We sell home automation goods to tenants and householders who can't rewire. We want a smart switch button pusher: a small battery device that sits beside an existing switch or appliance button and presses it when a phone or its own timer says so.

1. Push with 10 N over a travel of 12 mm. The owner sets both end positions in a phone app, over Bluetooth.
2. Complete the downward stroke against 10 N within 1 s, and be able to hold a button down for 5 s.
3. Clear buttons standing 8 mm above the mounting surface, and follow them to 2 mm below it. The pressing point lies no more than 10 mm ahead of the housing.
4. Housing no more than 40 mm each way, and 52 mm from front to back over everything. Mass with battery at most 45 g.
5. Fix without drilling to a flat patch 40 mm square, painted or plastic, and stay there under the full push.
6. No cable. The battery is a type sold in ordinary shops, is changed without tools, and lasts a year at ten full presses a day.
7. The owner can change the pressing tip by hand, since we plan to sell other tips.
8. Dry indoor use from -10 to 45 °C.
9. 200,000 a year. Factory cost, battery included, at most 8 US dollars.

The maker is a consumer electronics assembler with toolmakers and an ordinary regional supply base: sheet metal, turned parts, castings, springs, rubber, plastics, die cutting, circuit boards, small motors and standard hardware.

The designer's answer:

**What 10 N at arm's length means**

The pressing point has to stand ahead of the housing, so every push also tilts the arm and tries to peel the device off the wall. I place the tip 8.25 mm ahead of the front face. The load cases are 10 N rated and 15 N at an electronic current limit, for a button that jams.

Directions: x across, y to the rear, z up from the mounting face.

**Choices that fix the layout**

| Choice | Taken | Rejected, and why |
|---|---|---|
| Arm motion | Straight slide | A swinging lever of 20 mm radius needs 10 × 20 = 200 N mm and tilts the foot about 17° each way. A rack on a 4.5 mm pinion radius needs 45 N mm before friction. |
| Battery | One CR2 lithium cell, 3 V | AAA cells are 44.5 mm long. A CR123A is 34.5 mm long and, with the same walls and contacts, makes a 42 mm housing. A coin cell can't supply half an ampere. |
| Drive | Small motor, gears carried by our own frame | A complete hobby servo puts its output against a side wall, away from the central arm, and we would pay for a second case. |
| Frame | Moulded plastic | Zinc would turn about 4.5 g of frame and side pieces into about 22 g, and the product into about 55 g. |

The cell lies across the rear bottom and sets the width. With side plates and contact straps, 27 mm becomes 30.8; the housing is 31.5 inside and 34.5 outside. Gears sit on the right of a middle plate, motor and position sensor on the left, and the main board under the roof.

**From motor to button**

The motor is a stock brushed can, 10 × 8 × 15 mm, giving 1.15 mN m at stall and 16,000 rpm free. Four reductions give 5.4 × 3.67 × 3.6 × 3.6 = 257:1. Modules grow from 0.2 to 0.4 as the torque rises.

- Needed at the output shaft: 10 N × 4.5 mm / (0.9 × 0.69) = 72 N mm, allowing for rack and slider friction.
- Available at motor stall: 1.15 × 257 × 0.9⁴ = 194 N mm.
- The supply's 1.5 Ω cuts the starting current to 0.52 A, still worth 20 N at the tip. The rated push takes 0.26 A, and the limit is 0.4 A.
- Speed against 10 N is 14.5 mm/s, so 12 mm takes 0.83 s.

The stroke turns the shaft 12 / 4.5 rad = 153°. A 220° potentiometer on that shaft therefore reads the whole travel directly, without homing.

The first and third gears share one hardened 1 mm pin and the second has another; both pins are held at each end. The output shaft runs in the frame and the gear cover. The drive pinion has its own neck in the motor case, so it is supported on both sides and the rack's load stays off the potentiometer.

**Keeping an overhung arm from jamming**

The tip is 13.5 mm ahead of the rack's pitch line. Over about 17 mm of guided slider length, 10 N gives 10 × 13.5 / 17 = 8 N at each end. The rack teeth push the slider forward with another 10 / 0.69 × tan 20° = 5 N. The front wall takes one end and two rails the other. The top of the drive is pushed rearward, so a third screw holds it forward.

The neck is 7.7 × 2.8 mm. Its root sees about 100 N mm, or 10 MPa on the plain rectangle. Rounded corners and the notch at the root bring my estimate to 18 MPa, hence PC-ABS and a 1.2 mm root radius.

The slot is 15.3 mm tall: 12 of travel, 2.8 of neck and 0.5 of margin. Its ends are the hard stops, and the 14.7 mm head passes through it from inside. A panel behind the neck closes the slot at rest.

**Materials and processes at 200,000 a year**

| Piece | Material | Process and what it asks |
|---|---|---|
| Shell, back cover | ABS | Injection moulding; 1.5 mm walls, 0.5° draft |
| Arm | PC-ABS | Moulding, drawn sideways for the tip socket |
| Fingertip | ABS | Moulding, split along its stem |
| Slider with rack | Acetal | Moulding; slots free the runners and let steel form their barbs |
| Frame, gear cover | PA6-GF30 | Moulding, drawn along the shafts; side cores for the frame's three housing screws |
| Motor case | Acetal | Moulding, drawn along the shafts |
| First, second, third gear | PA6, acetal, PA6-GF30 | Precision moulding, wheel and pinion in one |
| Output gear, drive pinion | Acetal, PA6-GF30 | Precision moulding |
| Cell contacts | Spring steel, nickel-plated | Progressive stamping |
| Two boards | FR4 | Etched, placed, reflowed |
| Mounting pad | Acrylic foam tape | Die cutting |

From the first gear to the rack, each moulded gear runs against a different plastic. The cost aim decides for moulded compound gears over cut wheels pressed on pinions, and for a contact that serves both ends of the cell.

Motor, potentiometer, pins, screws, cell, pull ribbon and plugged lead are bought.

**Power and wiring without moving wires**

The main board carries the Bluetooth controller, a resettable fuse, reversed-cell protection and a switch that disconnects the servo between presses. The servo board stands upright on the left, soldered to motor and potentiometer. One three-wire lead joins the two boards, with a loop of slack. No wire moves with the arm.

A full press and return, without a hold, draws about 0.26 A × 1.24 s = 0.09 mAh. Ten a day use about 330 mAh a year of the cell's 800, which leaves about 54 µA on average for standby and self-discharge.

**Built as a cartridge**

1. Snap arm and slider together and pass the head out through the shell's slot.
2. Put pins, gears and output shaft on the frame, then screw on the gear cover.
3. From the left, add drive pinion, motor case, motor, potentiometer and servo board. Solder only after the board is screwed down, so that nothing is pulled off centre.
4. Push the contacts up, lower the main board and solder their tails.
5. Slide the drive in from behind, meshing the rack, and fit three screws.
6. Add fingertip, ribbon, cell, cover and pad.

For service, the cover opens with a fingernail and the ribbon rolls the cell out. The drive comes out after three screws.

**Check against the brief**

| Target | Verdict |
|---|---|
| 10 N, 12 mm | Travel met, with about 0.2 mm to the stop at each end. Motor force met by calculation with a fresh cell; strength of teeth and arm root to be tested |
| End positions set by app | Sensor range met, 153° of 220°; firmware to be tested |
| 1 s stroke, 5 s hold | 0.83 s calculated with a fresh cell; below about 2.74 V open-circuit it takes over 1 s, even at the same 1.5 Ω. If a cold or worn cell is that weak, the motor must be stronger or the supply's resistance lower. A powered hold needs no more than 0.26 A. Both to be tested cold |
| 8 mm above, 2 mm below | Met unloaded: about 9.3 above and 2.6 below, with pad and the underside's draft. At 10 N the slider's play lifts the tip 0.2; arm and tape may give another 0.4, to be measured |
| Press point within 10 mm | Met: 8.25 |
| Housing 40 mm, overall 52 mm | Met: 34.5 (35.3 with pad) and 46.2 |
| 45 g | Met by estimate: 38 to 40 g with the pad |
| Fixing without drilling | Fits the patch; holding to be tested. 10 N puts about 0.09 MPa on the front edge of the 27 mm pad, and a jam at 15 N about 0.14 |
| Shop battery, no tools, no cable | Battery type and no cable met; opening the cover by fingernail to be tested |
| One year of battery | To be tested; standby current and self-discharge must average under 54 µA. Ten 5 s holds a day would take up to 1,300 mAh a year more, beyond this cell, so the buyer must say how many holds count |
| Tip changed by hand | Socket provided; click force to be tested over moulding scatter |
| -10 to 45 °C | To be tested, chiefly the cell's voltage under load |
| 8 dollars | Not costed; a priced parts list is due before release. Stock motor, moulded gears and the common contact serve it |

Trade-offs, of which the first and last stay open:

- The second gear's acetal pinion bears about 32 MPa at the current limit. Its teeth must be proved in repeated jams at 45 °C, or widened.
- There is no brake; friction holds the arm when power is off.
- There are no seals, and the slot is open above the neck during a press.
- The tip must be pushed out by its stem close under the head. Pushed at the foot, it cocks.
- The contacts lose a little force as the side plates creep. They start at 2.2 N on the shortest cell; what remains after warm storage is to be measured.

design.py (build123d, millimetres) builds the pieces and their assembly, and ends with product, the parts list, where each made piece names the folder of its shop programs. Its other words: bodies: what moves as one, the first standing still; joins: how the copies of a body hold; joints: a tree, each at 0 in the pose drawn; flexible: thin and springy; couples: gears, screws, belts and cables; cables: drawn only; order: each copy with the way it comes from, and how far; show: about six seconds of the product at work; stands: false if it is held, hung or bolted down; mounted: what a wall, door or bench holds; in_place: wound, tied or threaded where it sits; carries: the load of its use; yearly: how many are made in a year; spec: the ratings, loads, sizes and flows of such a product; drives: what moves each axis; tools: tool points with their payload. Part 1 of 2:

FILE: design.py
"""A battery-powered cube whose arm presses a switch.

Housing pieces are drawn about the middle of the cube; the arm is on the -y side.
Places in the drive are (y, z), and all its shafts lie along x.
"""
import math

from build123d import *


# Housing
CUBE = 34.5
EDGE_R = 3
WALL = 1.5
DRAFT = 0.5  # the sides lean in toward the front
ROOM = CUBE / 2 - WALL
SEAM = CUBE / 2 - EDGE_R
SLOT_W, SLOT_LOW, SLOT_HIGH = 8.2, -0.2, 15.1
SLOT_TOP_R, SLOT_LOW_R, SLOT_EDGE_R, SILL_CHAMFER = 1, 0.5, 0.2, 0.5
PRY_W, PRY_LONG, PRY_DEEP = 6.5, 1.1, 1.2
PAD, PAD_R, PAD_T = 27, 2, 0.8
FIT = 0.1  # between mouldings that nest
LEAD_IN = 0.3

# Inside of shell and cover
LIP_T, LIP_LONG = 1.1, 2.5
BEAD_X, BEAD_W, BEAD_Y, BEAD_CATCH = 7.5, 5, 12.95, 0.3
RIB_T = 1
RIB_END = 11.3
BEARER_X, BEARER_W, BEARER_CRUSH = 3.7, 1, 0.04
BOSS_X, BOSS_Z, BOSS_D = 10.4, -12.4, 4
TOP_BOSS_X, TOP_BOSS_Z, TOP_BOSS_D = 11, 10.7, 3.2
RAMP_X, RAMP_Z, RAMP_T = 13.8, -11.8, 1.45  # the crest and the middle of the ribs that centre the cell
MOUNT_SCREW, MOUNT_SCREW_L, MOUNT_SEAT_D = 1.7, 14, 3.6
CASE_SCREW, CASE_SCREW_L, LONG_SCREW_L, PILOT_DEEP = 1.4, 6, 16, 6.1
PILOT, FILLED_PILOT = 0.75, 0.8  # of a thread-forming screw's diameter at the bottom of its hole: in ABS, in glass-filled nylon
SCREW_PLAY = 0.2

# Arm and fingertip
STROKE = 12
ARM_W, ARM_TOP, NECK_T = 7.7, 14.9, 2.8
TIP_Y = -25.5
HEAD_DEEP, HEAD_LOW = 6.8, 0.2
ARM_TOP_R, ARM_FRONT_R, ARM_EDGE_R, ELBOW_R = 1.5, 1, 0.3, 1.2
ROOT_R = 1.2  # under the neck, where it meets the panel: 18 MPa at the rated push
WINDOW_W, WINDOW_H, WINDOW_Z, WINDOW_R = 3.2, 7.8, 8, 1
WINDOW_DEEP = 6.2
STEM_D, FOOT_D, FOOT_T, FOOT_CHAMFER, FOOT_BLEND = 2.9, 5.8, 2, 0.5, 0.3
FLANGE_W, FLANGE_T = 4.5, 0.9
LUG_W, LUG_T, LUG_END = 2.4, 0.9, 3.75
TIP_LONG = 10.4
TIP_PLAY = 0.1
NUB_R, NUB_H = 1, 0.22  # it leaves the throat tight by more than stem and throat scatter, so that any tip clicks in
TIP_TOP = HEAD_LOW + LUG_T + FLANGE_T + TIP_PLAY / 2

# Slider and rack
RACK_MODULE, PINION_TEETH, RACK_TEETH = 0.5, 18, 9
RACK_W, PINION_W = 4.4, 4.8
OUTPUT = Vector(-7.5, 0)
PINION_R = RACK_MODULE * PINION_TEETH / 2
RACK_LINE = OUTPUT.X - PINION_R
SLIDER_W, SLIDER_PLAY = 12.4, 0.125
SLIDER_FRONT, SLIDER_BACK = -ROOM + SLIDER_PLAY, RACK_LINE - 1.25 * RACK_MODULE
SLIDER_Z = OUTPUT.Y + STROKE / 2
SLIDER_H = 2 * (ARM_TOP - SLIDER_Z)
PANEL_W, PANEL_BACK = 10, -13.5
KEY_W, KEY_T, KEY_END = 4.6, 1.2, -12.7
BARB_CATCH, BARB_DEEP, BARB_W, RUNNER_FREE, RUNNER_SLOT = 0.4, 0.85, 3, 13, 1
RUNNER_X = PANEL_W / 2 + FIT
GUIDE_X, GUIDE_TOP = SLIDER_W / 2 + SLIDER_PLAY, 13.2
RAIL_Y, RAIL_T, RAIL_END = SLIDER_BACK + SLIDER_PLAY, 1.1, GUIDE_X + RIB_T

# Gear train from the motor to the output: module, pinion's teeth, wheel's teeth, and the profile shift of each
STAGES = [(0.2, 10, 54, 0.4, -0.4), (0.25, 12, 44, 0.3, -0.3), (0.3, 10, 36, 0.5, -0.15), (0.4, 10, 36, 0.4, 0)]
PRESSURE_ANGLE = 20
BACKLASH = 0.15  # modules, taken off the wheels and the rack
THICKENING = (0, 0, 0.2, 0)  # modules that each stage's pinion gains and its wheel gives up: acetal gains from glass-filled nylon
CENTRES = [module * ((pinion + wheel) / 2 + sum(shifts)) for module, pinion, wheel, *shifts in STAGES]  # precision mouldings, held to 0.03
PIN_A = OUTPUT + Vector(CENTRES[3], 0).rotate(Axis.Z, 39.5)  # carries the first and third gear
PIN_B = PIN_A + Vector(CENTRES[2], 0).rotate(Axis.Z, 12.5)  # carries the second
MOTOR = PIN_A + Vector(CENTRES[0], 0).rotate(Axis.Z, 149)
PIN_D, PIN_L, PIN_A_X, PIN_B_X, PIN_BOSS_D = 1, 12, 2, 1, 2.6
PIN_PLAY, PIN_END_PLAY, BORE_PLAY = 0.02, 0.3, 0.08
# Along x: where each gear's wheel starts, its wheel ends and its thrust collar ends
FIRST_GEAR_X, SECOND_GEAR_X, THIRD_GEAR_X = (4.25, 5.05, 6.6), (5.3, 6.4, 9.05), (6.7, 8.85, 12.7)
COLLAR_D, COLLAR_L = 2.4, 0.1
GATES, GATE_R, WELL_D, WELL_DEEP = 3, 3, 1.4, (0.2, 0.3, 0.4)  # each compound gear is filled through a ring of wells in its web
OUTPUT_GEAR_X = (4.1, 9.1, 12.55, 12.7)  # the start of its hub, then likewise
OUTPUT_HUB_D, JOURNAL_D, STUB_D, STUB_END, JOURNAL_PLAY = 6, 5, 4, 14.9, 0.15
SEAT_D, SEAT_FLAT, PINION_HUB = JOURNAL_D - JOURNAL_PLAY, 1.65, 2.55
NECK_D, NECK_END, NECK_PLAY = 6.5, -4.4, 0.1  # the drive pinion's own journal, in the motor case
SHAFT_D, SHAFT_FLAT, SHAFT_END = 4, 1.5, -12  # a potentiometer's 4 mm D shaft, 3.5 across the flat

# M20 motor, 3 V, 16,000 rpm free, 0.7 A and 1.15 mN m at stall
MOTOR_D, MOTOR_FLATS, MOTOR_L = 10, 8, 15
MOTOR_BOSS_D, MOTOR_BOSS_L, MOTOR_SHAFT_D = 4, 0.7, 1
MOTOR_TAG_R, MOTOR_PLAY = 3.6, 0.15
MOTOR_END_PLAY = 0.3  # behind its rear boss, so that the servo board seats on its posts and not on the motor
RATIO = math.prod(wheel / pinion for _, pinion, wheel, *_ in STAGES)  # 257 : 1
MOTOR_STALL, MOTOR_RPM, MOTOR_AMPS, VOLTS = 1.15e-3, 16000, 0.7, 3  # N m at stall, free speed, at stall
MESH_EFFICIENCY, GUIDE_EFFICIENCY = 0.9, 0.69  # each greased stage; the slider, tilted by the tip's overhang
SUPPLY_OHMS = 1.5  # cell, fuse, transistors, lead, bridge and shunt
STALL_TORQUE = MOTOR_STALL * RATIO * MESH_EFFICIENCY ** len(STAGES)  # 0.194 N m, or 2.0 kgf cm
NEWTONS_PER_AMP = STALL_TORQUE / MOTOR_AMPS * MESH_EFFICIENCY * GUIDE_EFFICIENCY * 1000 / PINION_R
START_AMPS = VOLTS / (VOLTS / MOTOR_AMPS + SUPPLY_OHMS)  # 0.52 A, which would push 20 N
PUSH, PUSH_LIMIT = 10, 15  # N: rated at 0.26 A, and at the servo board's current limit of 0.4 A
LIMIT_TORQUE = MOTOR_STALL * PUSH_LIMIT / NEWTONS_PER_AMP / MOTOR_AMPS  # N m at the motor; the second gear's pinion then bears 32 MPa
PUSH_SPEED = MOTOR_RPM / 60 / RATIO * math.tau * PINION_R * (1 - PUSH / NEWTONS_PER_AMP / START_AMPS)  # 14.5 mm/s, and twice that running free

# CR2 cell, IEC CR15H270 at its largest
CELL = Vector(7.6, -7.8)
CELL_D, CELL_L, PIP_D, PIP_L = 15.6, 27, 6, 0.8
BAY_R = CELL_D / 2 + FIT
RIBBON_W, RIBBON_T, RIBBON_WRAP = 5, 0.05, 310  # degrees round the cell

# Frame, gear cover and motor case
PLATE_T, PLATE_X, PLATE_TOP, PLATE_REACH, PLATE_HEEL = 1.3, 2.7, 12.3, 15.4, 3.1
CASE_LOW = -14.9  # the motor case ends higher than the frame, so that the stub of its gate clears the shell's floor
SIDE_X = 12.8
SIDE_OUT = SIDE_X + PLATE_T
CRADLE_T = 1.2
SHELF_Z = CELL.Y + BAY_R + CRADLE_T
BULKHEAD_Y, BULKHEAD_TOP = 12.6, 11.2
FOOT_Y, FOOT_SEAT = -2.4, -1.35
BEAM_T, BEAM_TOP, BEAM_SPIGOT_D, DRIVER_ROOM = 3, 12.5, 2.6, 3.6
BEAM_LEAN = (TOP_BOSS_X - PLATE_X - PLATE_T) * math.tan(math.radians(DRAFT))  # what the draft takes off each face at the top screw
COVER_SCREWS = [Vector(-3.3, -8.5), Vector(RAIL_Y + BEAM_T / 2, 8.75)]
COVER_FRONT, COVER_LOW = RAIL_Y - 1, COVER_SCREWS[0].Y - 2.4
MOTOR_SCREWS = [Vector(-7.5, -8.3), Vector(1.7, 9.6)]
REAR_SCREW = Vector(12.7, 2.4)
POST_D, SPIGOT_L, SPIGOT_PLAY = 3.3, 0.4, 0.05
WEB_Y, WEB_LOW, WEB_TOP, WEB_FLARE = 4, 7, 12, 0.5
BOARD_POST_D, PEG_D, PEG_L, PEG_PLAY = 3.8, 1.2, 2, 0.15
PEGS = [MOTOR_SCREWS[0] + Vector(2.5, 0), MOTOR_SCREWS[1] + Vector(0, -2.5)]
LEDGE_L, TENON_L, TENON_H = 1, 1.4, 1.8

# Cell contact
STRIP_T, STRIP_W, STRIP_BARB, BEND_R = 0.3, 5, 0.2, 1.2
BRIDGE_LOW, BRIDGE_HIGH, BRIDGE_T = 2.6, 5.6, 0.95
TAIL_W, TAIL_L, SHOULDER = 1.2, 1.3, 1
LEAF_ROOT = 1.4  # height at which the leaf bends toward the cell
LEAF_FREE = 9  # degrees further in without a cell: 3.7 N on the longest cell, 2.2 N on the shortest (26 mm)
DIMPLE_D, DIMPLE_H = 0.9, 0.3
LEAF_END_W, PADDLE_L, WING_ROOT, WING_L, WING_ANGLE = 2.6, 3.6, 1.7, 1.5, 45
LEAF_L = LEAF_ROOT - CELL.Y
LEAF_ANGLE = math.degrees(math.asin((SIDE_OUT - DIMPLE_H - CELL_L / 2) / LEAF_L))

# Boards, potentiometer and lead
BOARD_T, BOARD_PLAY = 0.8, 0.2
BOARD_W, BOARD_L, BOARD_FRONT, BOARD_Z = 28, 26, -10.9, 13.6
EAR_X, EAR_L = 15.4, 5.6
TAIL_X, TAIL_SLOT = SIDE_OUT + STRIP_T / 2, (0.8, 1.8)
SERVO_BOARD_X = PLATE_X - MOTOR_L - MOTOR_BOSS_L - MOTOR_END_PLAY
SERVO_BOARD_FRONT, SERVO_BOARD_WAIST, SERVO_BOARD_REAR = -12.5, -2.8, 3.7
SERVO_BOARD_LOW, SERVO_BOARD_STEP, SERVO_BOARD_TOP = -10.2, 0, 13
POT_W, POT_T, POT_ROTOR_D = 9.6, 4.2, 5.6
POT_SEAT = SERVO_BOARD_X + POT_T + FIT
POT_PINS = [OUTPUT + Vector(2.5 * k, -3.8) for k in (-1, 0, 1)]
MOTOR_TAGS = [MOTOR + Vector(side * MOTOR_TAG_R, 0) for side in (-1, 1)]
LEAD_PADS = [Vector(1.9, 1.6 + 1.9 * k) for k in range(3)]
POT_HOLE, TAG_HOLE, LEAD_HOLE = 1.1, 1.5, 0.6
SOCKET_X, SOCKET_Y, SOCKET_PITCH = -8.6, 7.9, 1  # JST SH, three ways, top entry
SOCKET_W, SOCKET_DEEP, SOCKET_H, MATED_H, PLUG_GRIP = 5, 2.9, 4.25, 6.3, 0.02
WIRE_D, LOOP_X, LOOP_Z = 0.7, -4.5, 3.7


def across(x):
    """The plane square to the shafts at x; its own axes are y and z."""
    return Plane.YZ.offset(x)


def facing_front(y):
    """The plane at y that looks toward the arm; its own axes are x and z."""
    return Plane.XZ.offset(-y)


def span(u0, u1, v0, v1, radius=0):
    """A rectangle between limits."""
    with BuildSketch() as sketch:
        with Locations(((u0 + u1) / 2, (v0 + v1) / 2)):
            Rectangle(abs(u1 - u0), abs(v1 - v0))
        if radius:
            fillet(sketch.vertices(), radius)
    return sketch.sketch


def bore(diameter, depth, lead_in=LEAD_IN, draft=0.0):
    """The room of a hole with a chamfered mouth, from z = 0 downward; with draft it has its diameter at the bottom."""
    r = diameter / 2
    mouth = r + (depth - lead_in) * math.tan(math.radians(draft))
    with BuildPart() as room:
        with BuildSketch(Plane.XZ):
            Polygon((0, 0), (0, -depth), (r, -depth), (mouth, -lead_in), (mouth + lead_in, 0), align=None)
        revolve(axis=Axis.Z)
    return room.part


def mouths(x, places, facing):
    """Where holes start in a face at x that looks toward +x (1) or -x (-1)."""
    return [Plane((x, place.X, place.Y), z_dir=(facing, 0, 0)).location for place in places]


def gear_outline(module, teeth, shift=0.0, thinning=0.0):
    """An involute spur gear with rounded roots and a tooth on +x."""
    angle = math.radians(PRESSURE_ANGLE)
    pitch = module * teeth / 2
    base, root, tip = pitch * math.cos(angle), pitch - module * (1.25 - shift), pitch + module * (1 + shift)
    foot = root + 0.2 * module
    start = max(base, foot)
    thickness = module * (math.pi / 2 + 2 * shift * math.tan(angle) - thinning)

    def involute(radius):
        roll = math.acos(min(base / radius, 1))
        return math.tan(roll) - roll

    def flank(tooth, side, radius):
        half = thickness / (2 * pitch) + involute(pitch) - involute(radius)
        return Vector(radius, 0).rotate(Axis.Z, 360 * tooth / teeth + side * math.degrees(half))

    with BuildSketch() as outline:
        with BuildLine():
            for tooth in range(teeth):
                for side in (-1, 1):
                    ThreePointArc(*(flank(tooth, side, radius) for radius in (start, (2 * start + tip) / 3, tip)))
                    if start > foot:
                        Line(flank(tooth, side, foot), flank(tooth, side, start))
                Line(flank(tooth, -1, tip), flank(tooth, 1, tip))
                ThreePointArc(flank(tooth, 1, foot), Vector(root, 0).rotate(Axis.Z, 360 * (tooth + 0.5) / teeth), flank(tooth + 1, -1, foot))
        make_face()
    return outline.sketch


def pinion_outline(stage):
    module, teeth, _, shift, _ = STAGES[stage]
    return gear_outline(module, teeth, shift, -THICKENING[stage])


def wheel_outline(stage):
    module, _, teeth, _, shift = STAGES[stage]
    return gear_outline(module, teeth, shift, BACKLASH + THICKENING[stage])


def d_outline(diameter, flat, play=0.0):
    """A round with a flat so far from its middle."""
    with BuildSketch() as outline:
        Circle((diameter + play) / 2)
        add(span(flat + play / 2, diameter, -diameter, diameter), mode=Mode.SUBTRACT)
    return outline.sketch


def motor_outline(play=0.0):
    with BuildSketch() as outline:
        Circle((MOTOR_D + play) / 2)
        Rectangle(2 * MOTOR_D, MOTOR_FLATS + play, mode=Mode.INTERSECT)
    return outline.sketch


def beads(play=0.0):
    """The cover's four snap beads, with a 30 degree lead-in and a 45 degree back; with play, the shell's grooves."""
    low, high = ROOM - 2 * FIT, ROOM + BEAD_CATCH + play
    rise = high - low
    with BuildPart() as part:
        for x in (-BEAD_X, BEAD_X):
            with BuildSketch(across(x)):
                Polygon((BEAD_Y - rise * math.sqrt(3), low), (BEAD_Y + 0.3 + rise, low), (BEAD_Y + 0.3, high), (BEAD_Y, high), align=None)
                mirror(about=Plane.XZ)
            extrude(amount=BEAD_W / 2 + 4 * play, both=True)
    return part.part


def cell_ramps():
    """A rib along each side wall; its 45 degree end centres the cell before the cell reaches the contacts' wings"""
    start = SEAM - LEAD_IN / 2
    lean = (start - (ROOM - RAMP_X) + ROOM) * math.tan(math.radians(DRAFT))
    with BuildPart() as ramps:
        with BuildSketch(facing_front(-ROOM)):
            add(span(RAMP_X - lean, ROOM + 0.6, RAMP_Z - RAMP_T / 2, RAMP_Z + RAMP_T / 2))
        extrude(amount=-(ROOM + SEAM), taper=DRAFT)
        split(bisect_by=Plane((ROOM, start, 0), z_dir=(1, -1, 0)))
        mirror(about=Plane.YZ)
    return ramps.part


def make_shell():
    with BuildPart() as shell:
        with BuildSketch(facing_front(SEAM)):
            Rectangle(CUBE, CUBE)
        extrude(amount=SEAM + CUBE / 2, taper=DRAFT)
        fillet([edge for edge in shell.edges() if edge.center().Y < SEAM - 1], EDGE_R)
        with BuildPart(mode=Mode.SUBTRACT) as room:
            with BuildSketch(facing_front(SEAM)):
                RectangleRounded(2 * ROOM, 2 * ROOM, EDGE_R - WALL)
            extrude(amount=SEAM + ROOM, taper=DRAFT)
            fillet(room.faces().sort_by(Axis.Y)[0].edges(), 0.8)
        chamfer([edge for edge in shell.faces().sort_by(Axis.Y)[-1].inner_wires()[0].edges()], LEAD_IN)
        # The slot, whose ends are the arm's hard stops
        with BuildSketch(facing_front(-ROOM + 1)) as slot:
            add(span(-SLOT_W / 2, SLOT_W / 2, SLOT_LOW, SLOT_HIGH))
            fillet(slot.vertices().group_by(Axis.Y)[-1], SLOT_TOP_R)
            fillet(slot.vertices().group_by(Axis.Y)[0], SLOT_LOW_R)
        extrude(amount=2 * WALL, mode=Mode.SUBTRACT)
        fillet([e for e in shell.edges(Select.LAST) if e.center().Y < -ROOM - WALL / 2 - 0.2], SLOT_EDGE_R)
        # Its sill is bevelled inside for the root of the arm's neck
        with BuildSketch(across(0)):
            Polygon((-ROOM, SLOT_LOW - SILL_CHAMFER), (-ROOM, SLOT_LOW + SLOT_LOW_R), (-ROOM - SILL_CHAMFER - SLOT_LOW_R, SLOT_LOW + SLOT_LOW_R), align=None)
        extrude(amount=SLOT_W / 2, both=True, mode=Mode.SUBTRACT)
        # Two ribs guide the slider, and the drive's rails seat on them
        with BuildSketch(facing_front(-ROOM)):
            for side in (-1, 1):
                add(span(side * GUIDE_X, side * RAIL_END, -ROOM, GUIDE_TOP))
        extrude(amount=-(ROOM + RAIL_Y))
        # Two ribs under the roof centre the drive and keep the main board down
        with BuildSketch(facing_front(-ROOM)):
            for side in (-1, 1):
                add(span(side * (RAIL_END + FIT), side * (RAIL_END + 1.5), BOARD_Z + BOARD_T + BOARD_PLAY, ROOM + 0.5))
        extrude(amount=-(ROOM + RIB_END), taper=DRAFT)
        # Crush ribs on roof and floor set the drive's height until its three screws are in
        for x, end, way in ((BEARER_X, RAIL_Y + RAIL_T, 1), (-BEARER_X, RAIL_Y + RAIL_T, 1), (BEARER_X, PLATE_HEEL, -1)):
            crest, root = way * (PLATE_REACH - BEARER_CRUSH), way * (ROOM + 0.2)
            with BuildSketch(facing_front(-ROOM)):
                Polygon(*[(x - BEARER_W / 2, root), (x - FIT, crest), (x + FIT, crest), (x + BEARER_W / 2, root)][::way], align=None)
            extrude(amount=-(ROOM + end))
        # Screw bosses, tied to the floor and cored down to the front wall
        with BuildSketch(facing_front(-ROOM)):
            with Locations((-BOSS_X, BOSS_Z), (BOSS_X, BOSS_Z)):
                Circle(BOSS_D / 2)
                add(span(-0.6, 0.6, -ROOM - BOSS_Z - 0.2, 0))
        extrude(amount=-(ROOM + FOOT_Y + 0.05), taper=DRAFT)
        with Locations(*(Plane((x, FOOT_Y + 0.05, BOSS_Z), z_dir=(0, 1, 0)) for x in (-BOSS_X, BOSS_X))):
            add(bore(MOUNT_SCREW + FIT, 8, 0.2, DRAFT), mode=Mode.SUBTRACT)
            add(bore(PILOT * MOUNT_SCREW, ROOM + FOOT_Y + 0.2, 0.2, DRAFT), mode=Mode.SUBTRACT)
        # A third boss, tied to the guide rib, holds the drive's top forward against the slider's tilt
        with BuildSketch(facing_front(-ROOM)):
            with Locations((TOP_BOSS_X, TOP_BOSS_Z)):
                Circle(TOP_BOSS_D / 2)
                add(span(GUIDE_X + RIB_T / 2 - TOP_BOSS_X, 0, -0.45, 0.45))
        extrude(amount=-(ROOM + RAIL_Y), taper=DRAFT)
        with BuildSketch(facing_front(RAIL_Y)):
            with Locations((TOP_BOSS_X, TOP_BOSS_Z)):
                Circle(TOP_BOSS_D / 2 - FIT)
        extrude(amount=-BEAM_LEAN)
        with Locations(Plane((TOP_BOSS_X, RAIL_Y + BEAM_LEAN, TOP_BOSS_Z), z_dir=(0, 1, 0))):
            add(bore(PILOT * CASE_SCREW, ROOM + RAIL_Y + 0.45, 0.15, DRAFT), mode=Mode.SUBTRACT)
        add(cell_ramps())
        add(beads(play=0.03), mode=Mode.SUBTRACT)
    return shell.part


def pry_notch():
    """Room for a fingernail at the cover's bottom edge."""
    with BuildPart() as notch:
        with BuildSketch(Plane.XY.offset(PRY_DEEP - CUBE / 2)) as outline:
            add(span(-PRY_W / 2, PRY_W / 2, SEAM, SEAM + PRY_LONG))
            fillet(outline.vertices().group_by(Axis.Y)[-1], 0.5)
        extrude(amount=-2 * PRY_DEEP)
    return notch.part


def make_back_cover():
    inside = ROOM - FIT - LIP_T
    with BuildPart() as cover:
        Box(CUBE, CUBE, CUBE)
        fillet(cover.edges(), EDGE_R)
        split(bisect_by=facing_front(SEAM), keep=Keep.BOTTOM)
        # The lip goes into the shell
        with BuildSketch(facing_front(SEAM)):
            RectangleRounded(2 * (ROOM - FIT), 2 * (ROOM - FIT), EDGE_R - WALL - FIT)
        extrude(amount=LIP_LONG)
        chamfer(cover.faces().sort_by(Axis.Y)[0].edges(), LEAD_IN)
        add(beads())
        with BuildPart(mode=Mode.SUBTRACT) as pocket:
            with BuildSketch(facing_front(ROOM)):
                RectangleRounded(2 * inside, 2 * inside, 0.5)
            extrude(amount=WALL + LIP_LONG, taper=-DRAFT)
            fillet(pocket.faces().sort_by(Axis.Y)[-1].edges(), 0.4)
        # Gaps in the lip for the drive's rear screws and the cell's ramps. They are alike above and below, so the cover
        # shuts either way up; turned a quarter, its lip stands on those screws and it stays wide open
        with BuildSketch(facing_front(SEAM)):
            Rectangle(CUBE, 2 * (REAR_SCREW.Y + 2))
            with Locations((0, RAMP_Z), (0, -RAMP_Z)):
                Rectangle(CUBE, RAMP_T + 2 * FIT)
        extrude(amount=LIP_LONG, mode=Mode.SUBTRACT)
        add(pry_notch(), mode=Mode.SUBTRACT)
    return cover.part


def tip_throat():
    """The lower part of the head's T-slot. The stem slides freely along it, and clicks past a nub into its seat."""
    half = (STEM_D + TIP_PLAY) / 2
    nub_y = half - NUB_H + NUB_R
    nub_x = math.sqrt((STEM_D / 2 + NUB_R) ** 2 - nub_y ** 2)
    with BuildPart() as throat:
        with BuildSketch(Plane.XY.offset(HEAD_LOW)):
            with Locations((0, TIP_Y)):
                Circle(half)
                add(span(0, ARM_W / 2, -half, half))
                Polygon((ARM_W / 2 - 3, 0), (ARM_W / 2, -half - LEAD_IN), (ARM_W / 2, half + LEAD_IN), align=None)
            with Locations((nub_x, TIP_Y + nub_y)):
                Circle(NUB_R, mode=Mode.SUBTRACT)
        extrude(amount=LUG_T)
        # The lips are rounded underneath
        with BuildSketch(across(0)) as rounding:
            add(span(TIP_Y, TIP_Y + half + ARM_EDGE_R, HEAD_LOW - FIT, HEAD_LOW + ARM_EDGE_R))
            with Locations((TIP_Y + half + ARM_EDGE_R, HEAD_LOW + ARM_EDGE_R)):
                Circle(ARM_EDGE_R, mode=Mode.SUBTRACT)
        revolve(axis=Axis((0, TIP_Y, 0), (0, 0, 1)), revolution_arc=180)
        for side in (rounding.sketch, rounding.sketch.mirror(facing_front(TIP_Y))):
            extrude(side, ARM_W / 2, dir=(1, 0, 0))
    return throat.part


def tip_pocket():
    """The upper part of the T-slot, for the fingertip's flange."""
    with BuildPart() as pocket:
        with BuildSketch(Plane.XY.offset(HEAD_LOW + LUG_T)):
            with Locations((0, TIP_Y)):
                Circle((FLANGE_W + TIP_PLAY) / 2)
                add(span(0, ARM_W / 2, -(FLANGE_W + TIP_PLAY) / 2, (FLANGE_W + TIP_PLAY) / 2))
        extrude(amount=FLANGE_T + TIP_PLAY)
    return pocket.part


def arm_window():
    """The blind window that cores out the head."""
    with BuildPart() as window:
        with BuildSketch(across(ARM_W / 2)):
            with Locations((TIP_Y, WINDOW_Z)):
                RectangleRounded(WINDOW_W, WINDOW_H, WINDOW_R)
        extrude(amount=-WINDOW_DEEP, taper=1)
        fillet(window.faces().sort_by(Axis.X)[0].edges(), 0.5)
    return window.part


def make_arm():
    front, rear, under = TIP_Y - HEAD_DEEP / 2, TIP_Y + HEAD_DEEP / 2, ARM_TOP - NECK_T
    root, heel = SLIDER_FRONT + FIT / 2, under - 2 * ROOT_R
    with BuildPart() as arm:
        # The right half of neck and head
        with BuildSketch(across(0)) as side:
            Polygon((PANEL_BACK - 1, ARM_TOP), (front, ARM_TOP), (front, HEAD_LOW), (rear, HEAD_LOW), (rear, under),
                    (root, under), (root, heel), (PANEL_BACK - 1, heel), align=None)
            fillet(side.vertices().sort_by_distance((rear, under))[0], ELBOW_R)
            fillet(side.vertices().sort_by_distance((root, under))[0], ROOT_R)
        extrude(amount=ARM_W / 2, taper=DRAFT)
        fillet(arm.faces().sort_by(Axis.X)[-1].edges().sort_by(Axis.Z)[-1], ARM_TOP_R)
        fillet([e for e in arm.faces().sort_by(Axis.Y)[0].edges() if e.center().X > 0.1 and e.center().Z > HEAD_LOW + 1], ARM_FRONT_R)
        fillet([e for e in arm.faces().sort_by(Axis.X)[-1].edges() if rear - 0.1 < e.center().Y < root + 0.1 and HEAD_LOW + 1 < e.center().Z < under + 0.1], 2 * ARM_EDGE_R)
        fillet([e for e in arm.faces().sort_by(Axis.Z)[0].edges() if e.center().X > 0.1], ARM_EDGE_R)
        # The panel that closes the slot
        with BuildSketch(across(0)) as panel:
            add(span(SLIDER_FRONT, PANEL_BACK, SLIDER_Z - SLIDER_H / 2, ARM_TOP))
            chamfer(panel.vertices().group_by(Axis.X)[0], 0.5)
        extrude(amount=PANEL_W / 2, taper=DRAFT)
        # A key at each end of it takes the slider's thrust, and a ledge in each edge takes a barb
        outer, inner = SLIDER_H / 2, SLIDER_H / 2 - KEY_T
        for end in (-1, 1):
            with BuildSketch(across(0)):
                key = [(PANEL_BACK - 1, outer), (PANEL_BACK - 1, inner), (KEY_END - LEAD_IN, inner), (KEY_END, inner + LEAD_IN), (KEY_END, outer)]
                Polygon(*[(y, SLIDER_Z + end * z) for y, z in key][::end], align=None)
            extrude(amount=KEY_W / 2)
        with BuildSketch(across(PANEL_W / 2)):
            with Locations((SLIDER_FRONT, SLIDER_Z)):
                Rectangle(2 * BARB_DEEP + FIT, BARB_W + 6 * FIT)
        extrude(amount=-BARB_CATCH - 2 * FIT, mode=Mode.SUBTRACT)
        mirror(about=Plane.YZ)
        add(arm_window(), mode=Mode.SUBTRACT)
        fillet(arm.faces().sort_by(Axis.X).filter_by(lambda face: face.inner_wires())[-1].inner_wires()[0].edges(), ARM_EDGE_R)
        add(tip_pocket(), mode=Mode.SUBTRACT)
        add(tip_throat(), mode=Mode.SUBTRACT)
    return arm.part


def make_fingertip():
    """The top of the flange is z = 0."""
    with BuildPart() as tip:
        with BuildSketch(Plane.XY.offset(-TIP_LONG)):
            Circle(FOOT_D / 2)
        extrude(amount=FOOT_T)
        chamfer(tip.edges().sort_by(Axis.Z)[0], FOOT_CHAMFER)
        with BuildSketch():
            Circle(STEM_D / 2)
        extrude(amount=-TIP_LONG)
        fillet(tip.edges().filter_by(GeomType.CIRCLE).group_by(Axis.Z)[-2], FOOT_BLEND)
        with BuildSketch() as flange:
            Circle(FLANGE_W / 2)
            add(span(0, LUG_END, -FLANGE_W / 2, FLANGE_W / 2))
            fillet(flange.vertices().group_by(Axis.X)[-1], 0.6)
        extrude(amount=-FLANGE_T)
        # The lug fills the throat; the flange's tail keeps the tip from turning
        with BuildSketch(Plane.XY.offset(-FLANGE_T)):
            add(span(0, LUG_END, -LUG_W / 2, LUG_W / 2))
        extrude(amount=-LUG_T)
    return tip.part


def runner_slots():
    """Slots that let the slider's runners spring aside, and through which the mould reaches the backs of their barbs."""
    with BuildPart() as slots:
        for y, long in ((PANEL_BACK, RUNNER_FREE), (SLIDER_FRONT + BARB_DEEP, BARB_W)):
            with BuildSketch(facing_front(y)):
                with Locations((0, SLIDER_Z)), GridLocations(2 * RUNNER_X - RUNNER_SLOT, 0, 2, 1):
                    Rectangle(RUNNER_SLOT, long)
            extrude(amount=y - SLIDER_BACK)
    return slots.part


def make_slider():
    """Rack and runners"""
    low, high = SLIDER_Z - SLIDER_H / 2, SLIDER_Z + SLIDER_H / 2
    flank = math.tan(math.radians(PRESSURE_ANGLE)) * RACK_MODULE
    half = RACK_MODULE * (math.pi / 2 - BACKLASH) / 2
    with BuildPart() as slider:
        with BuildSketch(across(0)) as runner:
            add(span(SLIDER_FRONT, SLIDER_BACK, low, high))
            chamfer(runner.vertices().group_by(Axis.X)[0], 0.5)
            chamfer(runner.vertices().group_by(Axis.X)[-1], LEAD_IN)
        extrude(amount=SLIDER_W / 2, both=True)
        # The bed for the arm's panel, and a notch for each of its keys
        with BuildSketch(facing_front(PANEL_BACK)):
            add(span(-RUNNER_X, RUNNER_X, low, high))
        extrude(amount=PANEL_BACK - SLIDER_FRONT, mode=Mode.SUBTRACT)
        with BuildSketch(facing_front(PANEL_BACK)):
            with Locations((0, SLIDER_Z)):
                Rectangle(KEY_W + 4 * FIT, SLIDER_H)
                Rectangle(KEY_W + 4 * FIT, SLIDER_H - 2 * KEY_T - 2 * FIT, mode=Mode.SUBTRACT)
        extrude(amount=PANEL_BACK - SLIDER_BACK, mode=Mode.SUBTRACT)
        add(runner_slots(), mode=Mode.SUBTRACT)
        # A barb on each runner snaps over the panel; in the shell, the guide ribs keep the runners from spreading
        tip, back = PANEL_W / 2 - BARB_CATCH, SLIDER_FRONT + BARB_DEEP
        with BuildSketch(Plane.XY.offset(SLIDER_Z)):
            Polygon((RUNNER_X, SLIDER_FRONT), (RUNNER_X, back), (tip, back), (tip, back - 0.15), align=None)
            mirror(about=Plane.YZ)
        extrude(amount=BARB_W / 2, both=True)
        with BuildSketch(across(0)):
            with Locations((RACK_LINE, SLIDER_Z)), GridLocations(0, math.pi * RACK_MODULE, 1, RACK_TEETH):
                Polygon((-1.25 * RACK_MODULE, -half - 1.25 * flank), (RACK_MODULE, -half + flank),
                        (RACK_MODULE, half - flank), (-1.25 * RACK_MODULE, half + 1.25 * flank), align=None)
        extrude(amount=RACK_W / 2, both=True)
    return slider.part


def cradle_section(top=BULKHEAD_TOP):
    """The wall round the cell, with the foot for the mounting screws below it and, above, the bulkhead that keeps fingers from the gears."""
    with BuildSketch() as section:
        with Locations(CELL):
            Circle(BAY_R + CRADLE_T)
        add(span(FOOT_Y, CELL.X, CELL.Y - 2, SHELF_Z), mode=Mode.INTERSECT)
        add(span(CELL.X, BULKHEAD_Y + CRADLE_T, SHELF_Z - CRADLE_T, SHELF_Z))
        add(span(BULKHEAD_Y, BULKHEAD_Y + CRADLE_T, SHELF_Z, top))
        add(span(FOOT_Y, FOOT_Y + CRADLE_T, -PLATE_REACH, CELL.Y - 0.5))
        with Locations(CELL):
            Circle(BAY_R, mode=Mode.SUBTRACT)
    return section.sketch


def ledge():
    """The front corner of a plate, on which the main board's edge lies."""
    return span(RAIL_Y + RAIL_T, BOARD_FRONT + LEDGE_L, MOTOR.Y, BOARD_Z)


def beam_section():
    """The upper post of the gear cover, made tall enough for the drive's top screw to cross it."""
    with BuildSketch() as section:
        add(span(RAIL_Y, RAIL_Y + BEAM_T, COVER_SCREWS[1].Y, BEAM_TOP))
        with Locations(COVER_SCREWS[1]):
            Circle(BEAM_T / 2)
    return section.sketch


def rail_section(low=-PLATE_REACH):
    with BuildSketch() as rail:
        add(span(RAIL_Y, RAIL_Y + RAIL_T, low, PLATE_REACH))
        chamfer(rail.vertices().group_by(Axis.X)[0], LEAD_IN)
    return rail.sketch


def make_frame():
    """Middle plate of the drive, with the cell's cradle"""
    right = PLATE_X + PLATE_T
    with BuildPart() as frame:
        with BuildSketch(across(PLATE_X)):
            add(span(RAIL_Y + RAIL_T, PLATE_HEEL, -PLATE_REACH, PLATE_TOP))
            add(span(0, BULKHEAD_Y + CRADLE_T, SHELF_Z - CRADLE_T, PLATE_TOP))
            add(ledge())
            add(rail_section())
            add(beam_section())
            add(cradle_section())
            with Locations(REAR_SCREW):
                Circle(POST_D / 2)
            with Locations(CELL):
                Circle(BAY_R, mode=Mode.SUBTRACT)
        extrude(amount=PLATE_T)
        extrude(across(right) * rail_section(), RAIL_END - right, taper=DRAFT)
        extrude(across(right) * cradle_section(), SIDE_X - right, taper=DRAFT)
        # The beam for the top screw, and a notch in the bulkhead through which screw and driver reach it
        extrude(across(right) * beam_section(), SIDE_X - right, taper=DRAFT)
        with BuildSketch(across(SIDE_X)):
            with Locations(COVER_SCREWS[1]):
                Circle(BEAM_SPIGOT_D / 2)
        extrude(amount=SPIGOT_L)
        with BuildSketch(across(SIDE_X)):
            add(span(BULKHEAD_Y - 1, CUBE / 2, TOP_BOSS_Z - DRIVER_ROOM / 2, BOARD_Z))
        extrude(amount=TOP_BOSS_X - DRIVER_ROOM / 2 - SIDE_X, taper=DRAFT, mode=Mode.SUBTRACT)
        with Locations(*mouths(SIDE_X + SPIGOT_L, COVER_SCREWS[1:], 1)):
            add(bore(FILLED_PILOT * CASE_SCREW, PILOT_DEEP, 0.2, DRAFT), mode=Mode.SUBTRACT)
        add(top_hole(), mode=Mode.SUBTRACT)
        # On the left the bulkhead stays low, so that the lead's plug is reached from the back
        extrude(across(PLATE_X) * cradle_section(REAR_SCREW.Y), -SIDE_X - PLATE_X, taper=DRAFT)
        # Posts for the gear cover and the motor case; the front ones end as spigots
        for x, end, places in ((right, SIDE_X + SPIGOT_L, COVER_SCREWS[:1]), (right, SIDE_X, [REAR_SCREW]),
                               (PLATE_X, -PLATE_X - SPIGOT_L, MOTOR_SCREWS), (PLATE_X, -SIDE_X, [REAR_SCREW])):
            with BuildSketch(across(x)):
                with Locations(*places):
                    Circle(POST_D / 2)
            extrude(amount=end - x, taper=DRAFT)
            with Locations(*mouths(end, places, math.copysign(1, end))):
                add(bore(FILLED_PILOT * CASE_SCREW, PILOT_DEEP, 0.2, DRAFT), mode=Mode.SUBTRACT)
        # Blind seats, whose bosses are the gears' thrust faces; the gear cover shuts the pins in
        for place, x, thrust in ((PIN_A, PIN_A_X, FIRST_GEAR_X[0] - FIT), (PIN_B, PIN_B_X, SECOND_GEAR_X[0] - FIT)):
            with BuildSketch(across(thrust)):
                with Locations(place):
                    Circle(PIN_BOSS_D / 2)
            extrude(amount=x - 0.9 - thrust)
            with Locations(*mouths(thrust, [place], 1)):
                add(bore(PIN_D + PIN_PLAY, thrust - x, 0.2), mode=Mode.SUBTRACT)
        # Bearing of the output shaft and pilot of the motor
        with Locations(*mouths(right, [OUTPUT], 1)):
            add(bore(JOURNAL_D, PLATE_T, 0.2), mode=Mode.SUBTRACT)
        with Locations(*mouths(PLATE_X, [MOTOR], -1)):
            add(bore(MOTOR_BOSS_D + 0.04, PLATE_T, 0.2), mode=Mode.SUBTRACT)
        add(mounting_holes(), mode=Mode.SUBTRACT)
    return frame.part


def mounting_holes():
    """Holes through the frame's foot, each with a flat seat for its screw."""
    with BuildPart() as holes:
        for diameter, y in ((MOUNT_SCREW + SCREW_PLAY, FOOT_Y - 0.1), (MOUNT_SEAT_D, FOOT_SEAT)):
            with BuildSketch(facing_front(y)):
                with Locations((-BOSS_X, BOSS_Z), (BOSS_X, BOSS_Z)):
                    Circle(diameter / 2)
            extrude(amount=y - 1)
    return holes.part


def top_hole():
    """The top screw's way through the frame's beam."""
    with BuildPart() as hole:
        with BuildSketch(facing_front(RAIL_Y + BEAM_T)):
            with Locations((TOP_BOSS_X, TOP_BOSS_Z)):
                Circle((CASE_SCREW + SCREW_PLAY) / 2)
        extrude(amount=BEAM_T)
    return hole.part


def contact_bridge(side):
    """The strap on a side plate that the contact is pushed up through, until its shoulders stop under it."""
    with BuildPart() as bridge:
        with BuildSketch(across(side * SIDE_OUT)):
            add(span(WEB_Y, 2 * CELL.X - WEB_Y, BRIDGE_LOW, BRIDGE_HIGH))
        extrude(amount=side * (STRIP_T + 0.05 + BRIDGE_T))
        add(contact_channel(side), mode=Mode.SUBTRACT)
    return bridge.part


def contact_channel(side):
    """The contact's way behind the strap, open through the plate so that the mould reaches it."""
    half = (STRIP_W + FIT) / 2
    with BuildPart() as channel:
        with BuildSketch(across(side * SIDE_X)):
            Polygon((CELL.X - half, BRIDGE_HIGH), (CELL.X - half, BRIDGE_LOW + LEAD_IN), (CELL.X - half - LEAD_IN, BRIDGE_LOW),
                    (CELL.X + half + LEAD_IN, BRIDGE_LOW), (CELL.X + half, BRIDGE_LOW + LEAD_IN), (CELL.X + half, BRIDGE_HIGH), align=None)
        extrude(amount=side * (PLATE_T + STRIP_T + 0.05))
        add(mouth_bevel(side * (SIDE_OUT + STRIP_T + 0.05), BRIDGE_LOW, side))
    return channel.part


def mouth_bevel(x, z, way):
    """A lead-in for the contact's thickness, off a lower edge at x and z; way is the side on which the plastic lies."""
    with BuildPart() as bevel:
        with BuildSketch(facing_front(CELL.X)):
            Polygon(*[(x, z), (x + way * LEAD_IN, z), (x, z + 2 * LEAD_IN)][::way], align=None)
        extrude(amount=(STRIP_W + FIT) / 2, both=True)
    return bevel.part


def board_tenon(side):
    """A tenon on a side plate. It stands taller than the contact's tail, so it has placed the main board before the tail enters."""
    top, ends = BOARD_Z + TENON_H, (WEB_Y, WEB_Y + TENON_L)
    with BuildPart() as tenon:
        for z, inset in ((BOARD_Z, 0), (top - 0.4, 0), (top, LEAD_IN)):
            with BuildSketch(Plane.XY.offset(z)) as section:
                add(span(side * (SIDE_X + inset), side * SIDE_OUT, ends[0] + inset, ends[1] - inset))
                chamfer(section.vertices().group_by(Axis.X)[::side][0], 0.25)
        loft(ruled=True)
    return tenon.part


def side_plate_outline():
    """What both side plates have above the cell."""
    with BuildSketch() as outline:
        add(span(WEB_Y, BULKHEAD_Y + CRADLE_T, LEAF_ROOT, BOARD_Z))
        fillet(outline.vertices().sort_by_distance((CUBE, CUBE))[0], 2)
        with Locations(REAR_SCREW):
            Circle(1.8)
    return outline.sketch


def make_gear_cover():
    """Outer bearings of the gear train, and the holder of the plus contact"""
    with BuildPart() as cover:
        with BuildSketch(across(SIDE_X)) as plate:
            add(span(COVER_FRONT, WEB_Y, COVER_LOW, BOARD_Z))
            fillet(plate.vertices().group_by(Axis.X)[0], 2)
            with Locations(CELL):
                Circle(BAY_R + 0.3, mode=Mode.SUBTRACT)
            add(side_plate_outline())
        extrude(amount=PLATE_T)
        with BuildSketch(across(SIDE_OUT)):
            with Locations(OUTPUT):
                Circle(STUB_D / 2 + 1.1)
            with Locations(PIN_A):
                Circle(PIN_BOSS_D / 2 + 0.2)
        extrude(amount=STUB_END + FIT - SIDE_OUT)
        with BuildSketch(across(SIDE_X)):
            with Locations(PIN_B):
                Circle(PIN_BOSS_D / 2 + 0.2)
        extrude(amount=SECOND_GEAR_X[2] + FIT - SIDE_X, taper=DRAFT)
        add(contact_channel(1), mode=Mode.SUBTRACT)
        add(contact_bridge(1))
        add(mouth_bevel(SIDE_OUT, BRIDGE_HIGH, -1), mode=Mode.SUBTRACT)
        add(board_tenon(1))
        with Locations(*mouths(SIDE_X, [OUTPUT], -1)):
            add(bore(STUB_D, 3), mode=Mode.SUBTRACT)
        for place, x, start in ((PIN_A, SIDE_X, PIN_A_X), (PIN_B, SECOND_GEAR_X[2] + FIT, PIN_B_X)):
            with Locations(*mouths(x, [place], -1)):
                add(bore(PIN_D + 2 * PIN_PLAY, start + PIN_L + PIN_END_PLAY - x), mode=Mode.SUBTRACT)
        for mouth, spigot in zip(mouths(SIDE_X, COVER_SCREWS, -1), (POST_D - 0.15, BEAM_SPIGOT_D)):
            with Locations(mouth):
                add(bore(spigot + SPIGOT_PLAY, SPIGOT_L, 0.15), mode=Mode.SUBTRACT)
        with Locations(*mouths(SIDE_X, [*COVER_SCREWS, REAR_SCREW], -1)):
            Hole((CASE_SCREW + SCREW_PLAY) / 2)
    return cover.part


def board_posts():
    """The section of the servo board's two posts, each with a rib that carries a peg."""
    with BuildSketch() as posts:
        for screw, peg in zip(MOTOR_SCREWS, PEGS):
            with Locations(screw):
                Circle(BOARD_POST_D / 2)
            SlotCenterPoint((screw + peg) / 2, peg, PEG_D + 0.6)
    return posts.sketch


def make_motor_case():
    """Left rail, bearing of the drive pinion, seats of motor, potentiometer and servo board, and holder of the minus contact"""
    left, shelf = -PLATE_X - PLATE_T, OUTPUT.Y - POT_W / 2 - FIT / 2
    with BuildPart() as case:
        with BuildSketch(across(-PLATE_X)):
            add(span(RAIL_Y + RAIL_T, FOOT_Y - 2 * FIT, CASE_LOW, WEB_TOP))
            add(span(FOOT_Y - 2 * FIT, WEB_Y + CRADLE_T, SHELF_Z, WEB_TOP))
            add(span(0, CUBE, 0, WEB_LOW), mode=Mode.SUBTRACT)
            add(ledge())
            add(rail_section(CASE_LOW))
            add(board_posts())
        extrude(amount=-PLATE_T)
        extrude(across(left) * rail_section(CASE_LOW), -RAIL_END - left, taper=DRAFT)
        with BuildSketch(across(left)):
            with Locations(MOTOR):
                add(motor_outline(2.3))
            add(span(RAIL_Y + RAIL_T / 2, CUBE, 0, WEB_TOP), mode=Mode.INTERSECT)
            # The potentiometer stops on the end of the motor's sleeve and on this rib
            add(span(OUTPUT.X - 0.5, OUTPUT.X + 0.5, shelf - 0.5, shelf + 1.2))
        extrude(amount=POT_SEAT - left, taper=DRAFT)
        with BuildSketch(across(left)):
            add(board_posts())
            add(span(MOTOR_SCREWS[1].X, WEB_Y + FIT, MOTOR_SCREWS[1].Y - 0.6, MOTOR_SCREWS[1].Y + 0.6))
            # A shelf, tied to the lower post, keeps the potentiometer square
            add(span(RAIL_Y + RAIL_T / 2, OUTPUT.X + POT_W / 2 - 0.5, shelf - 1.1, shelf))
            add(span(OUTPUT.X - 1.2, OUTPUT.X + 1.2, MOTOR_SCREWS[0].Y, shelf - 0.5))
        extrude(amount=SERVO_BOARD_X - left, taper=DRAFT)
        chamfer(case.edges().filter_by(Axis.Y).sort_by_distance((SERVO_BOARD_X, OUTPUT.X, shelf))[0], LEAD_IN)
        # The pegs are longer than the motor's tags and the potentiometer's pins, and lead the board on to them
        with BuildSketch(across(SERVO_BOARD_X)):
            with Locations(*PEGS):
                Circle(PEG_D / 2)
        extrude(amount=-PEG_L)
        chamfer(case.edges().group_by(Axis.X)[0], LEAD_IN)
        # A web carries the side plate; its edges flare, since the mould's halves shut on each other along them
        for x, lean, flare in ((left, 0, 0), (-SIDE_X, FIT, WEB_FLARE)):
            with BuildSketch(across(x)):
                add(span(WEB_Y - FIT + lean, WEB_Y + CRADLE_T + lean, WEB_LOW - flare, WEB_TOP + flare))
        loft()
        extrude(across(-SIDE_X) * side_plate_outline(), -PLATE_T)
        add(contact_channel(-1), mode=Mode.SUBTRACT)
        add(contact_bridge(-1))
        add(mouth_bevel(-SIDE_OUT, BRIDGE_HIGH, 1), mode=Mode.SUBTRACT)
        add(board_tenon(-1))
        with BuildSketch(across(-PLATE_X)):
            with Locations(MOTOR):
                add(motor_outline(MOTOR_PLAY))
        extrude(amount=POT_SEAT + PLATE_X, taper=-DRAFT, mode=Mode.SUBTRACT)
        with Locations(*mouths(-PLATE_X, [OUTPUT], 1)):
            add(bore(NECK_D, PLATE_T, 0.2), mode=Mode.SUBTRACT)
        with Locations(*mouths(-PLATE_X, MOTOR_SCREWS, 1)):
            add(bore(POST_D - 0.1 + SPIGOT_PLAY, SPIGOT_L, 0.15), mode=Mode.SUBTRACT)
        with Locations(*mouths(SERVO_BOARD_X, MOTOR_SCREWS, -1)):
            add(bore(CASE_SCREW + FIT, -PLATE_X - SERVO_BOARD_X, 0.15, DRAFT), mode=Mode.SUBTRACT)
        with Locations(*mouths(-SIDE_OUT, [REAR_SCREW], -1)):
            Hole((CASE_SCREW + SCREW_PLAY) / 2, PLATE_T)
    return case.part


def compound_gear(stage, levels):
    """The wheel of one stage with the pinion of the next; z = 0 is the wheel's back"""
    _, shoulder, end = (x - levels[0] for x in levels)
    with BuildPart() as gear:
        extrude(wheel_outline(stage), shoulder)
        extrude(Plane.XY.offset(shoulder) * pinion_outline(stage + 1), end - COLLAR_L - shoulder)
        with BuildSketch(Plane.XY.offset(end)):
            Circle(COLLAR_D / 2)
        extrude(amount=-COLLAR_L)
        with Locations(Rot(180, 0, 0)):
            add(bore(PIN_D + BORE_PLAY, end, 0.15), mode=Mode.SUBTRACT)
        # The stubs of the gates stay down in these wells, away from the thrust faces
        with BuildSketch():
            with PolarLocations(GATE_R, GATES):
                Circle(WELL_D / 2)
        extrude(amount=WELL_DEEP[stage], taper=20, mode=Mode.SUBTRACT)
    return gear.part


def make_first_gear():
    return compound_gear(0, FIRST_GEAR_X)


def make_second_gear():
    return compound_gear(1, SECOND_GEAR_X)


def make_third_gear():
    return compound_gear(2, THIRD_GEAR_X)

def make_output_gear():
    """The last wheel with the output shaft; z = 0 is the middle of the rack"""
    hub, wheel, face, collar = OUTPUT_GEAR_X
    with BuildPart() as gear:
        extrude(Plane.XY.offset(wheel) * wheel_outline(3), face - wheel)
        with BuildSketch(Plane.XY.offset(face)):
            Circle(5.5)
            Circle(OUTPUT_HUB_D / 2, mode=Mode.SUBTRACT)
        extrude(amount=-1.5, mode=Mode.SUBTRACT)
        for diameter, start, end, taper in ((OUTPUT_HUB_D, wheel, hub, DRAFT), (SEAT_D, hub, PINION_HUB, 0),
                                            (OUTPUT_HUB_D, face, collar, 0), (STUB_D - JOURNAL_PLAY, collar, STUB_END, 0)):
            with BuildSketch(Plane.XY.offset(start)):
                Circle(diameter / 2)
            extrude(amount=end - start, taper=taper)
        extrude(Plane.XY.offset(PINION_HUB) * d_outline(SEAT_D, SEAT_FLAT), NECK_END - PINION_HUB, taper=DRAFT)
        extrude(Plane.XY.offset(NECK_END) * d_outline(SHAFT_D, SHAFT_FLAT, 0.06), SHAFT_END - NECK_END, taper=DRAFT)
        chamfer(gear.faces().sort_by(Axis.Z)[0].edges() + gear.faces().sort_by(Axis.Z)[-1].edges(), LEAD_IN)
        with BuildSketch(Plane.XY.offset(STUB_END)):
            Circle(STUB_D / 4)
        extrude(amount=PLATE_X - STUB_END, taper=DRAFT, mode=Mode.SUBTRACT)
    return gear.part


def make_drive_pinion():
    """Its neck runs in the motor case, so that it is borne on both sides and the rack's load never reaches the potentiometer"""
    with BuildPart() as pinion:
        extrude(gear_outline(RACK_MODULE, PINION_TEETH), PINION_W / 2, both=True)
        with BuildSketch():
            Circle(NECK_D / 2 + 0.5)
        extrude(amount=PINION_HUB, both=True)
        with BuildSketch():
            Circle((NECK_D - NECK_PLAY) / 2)
        extrude(amount=NECK_END)
        chamfer(pinion.faces().sort_by(Axis.Z)[0].edges(), 0.15)
        extrude(Plane.XY.offset(PINION_HUB) * d_outline(SEAT_D, SEAT_FLAT, 0.04), NECK_END - PINION_HUB, taper=DRAFT, mode=Mode.SUBTRACT)
        chamfer(pinion.faces().sort_by(Axis.Z)[-1].inner_wires()[0].edges(), LEAD_IN)
    return pinion.part


def contact_stem():
    """The right edge of the contact's flat stem, from the leaf's root to the tail. A fork pushes under the shoulder, which stops on the strap; the barb keeps it there."""
    edge, stop, barb, top = STRIP_W / 2, BRIDGE_LOW - LEAF_ROOT, BRIDGE_HIGH - 0.5 - LEAF_ROOT, BOARD_Z - LEAF_ROOT
    return [(edge, stop - SHOULDER), (edge + SHOULDER, stop - SHOULDER), (edge + SHOULDER, stop), (edge, stop),
            (edge, barb - 1.6), (edge + STRIP_BARB, barb - 1.3), (edge + STRIP_BARB, barb - 0.8), (edge, barb),
            (edge, top - 1 - FIT), (edge - 1, top - FIT), (TAIL_W / 2, top - FIT), (TAIL_W / 2, top + TAIL_L - LEAD_IN), (TAIL_W / 2 - LEAD_IN, top + TAIL_L)]


def make_cell_contact():
    """The strip lies on z = 0 with its tail toward +y; the leaf leaves y = 0 and bends up toward the cell"""
    with BuildPart() as contact:
        with BuildSketch():
            Polygon((0, 0), (STRIP_W / 2, 0), *contact_stem(), (0, contact_stem()[-1][1]), align=None)
            mirror(about=Plane.YZ)
        extrude(amount=STRIP_T)
        root = Axis((0, 0, STRIP_T + BEND_R), (-1, 0, 0))
        revolve(contact.faces().sort_by(Axis.Y)[0], root, LEAF_ANGLE)
        with BuildPart(mode=Mode.PRIVATE) as leaf:
            with BuildSketch():
                Polygon((STRIP_W / 2, 0), (-STRIP_W / 2, 0), (-LEAF_END_W / 2, PADDLE_L / 2 - LEAF_L), (LEAF_END_W / 2, PADDLE_L / 2 - LEAF_L), align=None)
                add(span(-WING_ROOT, WING_ROOT, -LEAF_L - PADDLE_L / 2, -LEAF_L + PADDLE_L / 2))
            extrude(amount=STRIP_T)
            # A wing at each side leads the cell in
            for side in (-1, 1):
                hinge = Axis((side * WING_ROOT, 0, -BEND_R), (0, side, 0))
                edge = leaf.faces().filter_by(Plane.YZ).sort_by_distance((side * WING_ROOT, -LEAF_L, 0))[0]
                revolve(edge, hinge, WING_ANGLE)
                extrude(edge.rotate(hinge, WING_ANGLE), WING_L)
            for base, mode in ((STRIP_T, Mode.ADD), (0, Mode.SUBTRACT)):
                with Locations((0, -LEAF_L, base)):
                    Cone(DIMPLE_D / 2 + DIMPLE_H, DIMPLE_D / 2, DIMPLE_H, align=(Align.CENTER, Align.CENTER, Align.MIN), mode=mode)
        add(leaf.part.rotate(root, LEAF_ANGLE))
    return contact.part


def make_main_board():
    """Its parts are on +z, and it lies face down under the roof"""
    with BuildPart() as board:
        with BuildSketch() as outline:
            add(span(-BOARD_W / 2, BOARD_W / 2, BOARD_FRONT, BOARD_FRONT + BOARD_L))
            add(span(-EAR_X, EAR_X, CELL.X - EAR_L / 2, CELL.X + EAR_L / 2))
            fillet(outline.vertices(), 0.6)
            # A notch in each edge takes a side plate's tenon
            for side in (-1, 1):
                add(span(side * (SIDE_X - FIT), side * CUBE, WEB_Y - FIT, WEB_Y + TENON_L + FIT, 0.5), mode=Mode.SUBTRACT)
            with Locations((-TAIL_X, CELL.X), (TAIL_X, CELL.X)):
                SlotOverall(TAIL_SLOT[1], TAIL_SLOT[0], rotation=90, mode=Mode.SUBTRACT)
        extrude(amount=BOARD_T)
    return board.part


def make_servo_board():
    """Its parts are on +z, toward the left wall, so its own x is the drive's -y"""
    with BuildPart() as board:
        with BuildSketch() as outline:
            add(span(-SERVO_BOARD_WAIST, -SERVO_BOARD_FRONT, SERVO_BOARD_LOW, SERVO_BOARD_TOP))
            add(span(-SERVO_BOARD_REAR, -SERVO_BOARD_FRONT, SERVO_BOARD_STEP, SERVO_BOARD_TOP))
            fillet(outline.vertices(), 1)
            for places, diameter in ((MOTOR_SCREWS, CASE_SCREW + SCREW_PLAY), (PEGS, PEG_D + PEG_PLAY),
                                     (POT_PINS, POT_HOLE), (MOTOR_TAGS, TAG_HOLE), (LEAD_PADS, LEAD_HOLE)):
                with Locations(*((-place.X, place.Y) for place in places)):
                    Circle(diameter / 2, mode=Mode.SUBTRACT)
        extrude(amount=BOARD_T)
    return board.part


def make_mounting_pad():
    """Packed with the robot, and stuck on when it is mounted"""
    with BuildPart() as pad:
        with BuildSketch():
            RectangleRounded(PAD, PAD, PAD_R)
        extrude(amount=PAD_T)
    return pad.part


def make_motor():
    """Can, bosses and tags; the front face is z = 0."""
    with BuildPart() as motor:
        extrude(motor_outline(), -MOTOR_L)
        chamfer(motor.faces().filter_by(Plane.XY).edges(), LEAD_IN)
        with BuildSketch(Plane.XY.offset(-MOTOR_L - MOTOR_BOSS_L)):
            Circle(MOTOR_BOSS_D / 2)
        extrude(amount=MOTOR_L + 2 * MOTOR_BOSS_L)
        with BuildSketch(Plane.XY.offset(-MOTOR_L)):
            with GridLocations(2 * MOTOR_TAG_R, 0, 2, 1):
                Rectangle(0.25, 1.1)
        extrude(amount=-2.1)
        chamfer(motor.edges().filter_by(Axis.X).group_by(Axis.Z)[0], LEAD_IN)
        with Locations((0, 0, MOTOR_BOSS_L)):
            Hole(MOTOR_SHAFT_D / 2 + 0.02, MOTOR_L)
    return motor.part


def make_motor_rotor():
    """The shaft with the pinion that it is sold with."""
    with BuildPart() as rotor:
        with BuildSketch(Plane.XY.offset(MOTOR_BOSS_L - MOTOR_L + 0.05)):
            Circle(MOTOR_SHAFT_D / 2)
        extrude(amount=MOTOR_L + 2.2)
        extrude(Plane.XY.offset(FIRST_GEAR_X[0] - PLATE_X - 0.2) * pinion_outline(0), 1.6)
    return rotor.part


def make_potentiometer():
    """Body and pins; it stands on z = 0, and is open at both faces, so that its rotor's flat is seen as it goes on the shaft."""
    with BuildPart() as pot:
        with BuildSketch() as body:
            Rectangle(POT_W, POT_W)
            chamfer(body.vertices().group_by(Axis.Y)[-1], 2)
            fillet(body.vertices().group_by(Axis.Y)[0], 0.5)
        extrude(amount=POT_T)
        with BuildSketch():
            with Locations(*(pin - OUTPUT for pin in POT_PINS)):
                Rectangle(0.7, 0.25)
        extrude(amount=-1.5)
        chamfer(pot.edges().filter_by(Axis.Y).group_by(Axis.Z)[0], 0.2)
        for diameter, start, end in ((POT_ROTOR_D + 1.1, 0.5, POT_T - 0.5), (POT_ROTOR_D + 0.1, 0, POT_T)):
            with BuildSketch(Plane.XY.offset(start)):
                Circle(diameter / 2)
            extrude(amount=end - start, mode=Mode.SUBTRACT)
    return pot.part


def make_potentiometer_rotor():
    with BuildPart() as rotor:
        for diameter, end in ((POT_ROTOR_D + 1, POT_T - 0.55), (POT_ROTOR_D, POT_T)):
            with BuildSketch(Plane.XY.offset(0.55)):
                Circle(diameter / 2)
            extrude(amount=end - 0.55)
        extrude(d_outline(SHAFT_D, SHAFT_FLAT, 0.08), POT_T, mode=Mode.SUBTRACT)
        chamfer(rotor.faces().sort_by(Axis.Z)[-1].inner_wires()[0].edges(), LEAD_IN)
    return rotor.part


def plug_outline(play=0.0):
    """The plug's nose, keyed by a rib at each end, set off the middle."""
    with BuildSketch() as outline:
        Rectangle(SOCKET_W - 1.6 + play, SOCKET_DEEP - 1 + play)
        with Locations((0, 0.5)):
            Rectangle(SOCKET_W - 0.8 + play, 0.6 + play)
    return outline.sketch


def make_lead_socket():
    with BuildPart() as socket:
        with BuildSketch():
            Rectangle(SOCKET_W, SOCKET_DEEP)
        extrude(amount=SOCKET_H)
        extrude(Plane.XY.offset(1.3) * plug_outline(-PLUG_GRIP), SOCKET_H, mode=Mode.SUBTRACT)
    return socket.part


def make_lead_plug():
    with BuildPart() as plug:
        extrude(Plane.XY.offset(1.3) * plug_outline(), SOCKET_H - 1.3)
        with BuildSketch(Plane.XY.offset(SOCKET_H)):
            RectangleRounded(SOCKET_W, SOCKET_DEEP - 0.1, 0.2)
        extrude(amount=MATED_H - SOCKET_H)
    return plug.part


def make_cell():
    """The plus end is toward +z."""
    with BuildPart() as cell:
        with BuildSketch(Plane.XY.offset(-CELL_L / 2)):
            Circle(CELL_D / 2)
        extrude(amount=CELL_L - PIP_L)
        fillet(cell.edges().filter_by(GeomType.CIRCLE), 0.8)
        with BuildSketch():
            Circle(PIP_D / 2)
        extrude(amount=CELL_L / 2)
        fillet(cell.faces().sort_by(Axis.Z)[-1].edges(), 0.4)
    return cell.part


def make_pull_ribbon():
    """Its sticky end goes round the frame's rear post; it passes behind the cell, and pulling its tail rolls the cell out"""
    post, bay = (POST_D + RIBBON_T) / 2, (CELL_D + RIBBON_T) / 2 + 0.03
    top, corner = CELL.Y + bay, BULKHEAD_Y + CRADLE_T
    with BuildPart() as ribbon:
        with BuildSketch(across(0)):
            with BuildLine():
                stuck = CenterArc(REAR_SCREW, post, 190, -205)
                turn = TangentArc(stuck @ 1, (corner + RIBBON_T, top + 0.1), tangent=stuck % 1)
                Line(turn @ 1, (corner, top))
                Line((corner, top), (CELL.X, top))
                CenterArc(CELL, bay, 90, RIBBON_WRAP)
            trace(line_width=RIBBON_T)
        extrude(amount=RIBBON_W / 2, both=True)
    return ribbon.part


def make_gear_pin():
    with BuildPart() as pin:
        Cylinder(PIN_D / 2, PIN_L, align=(Align.CENTER, Align.CENTER, Align.MIN))
        chamfer(pin.edges().filter_by(GeomType.CIRCLE), 0.1)
    return pin.part
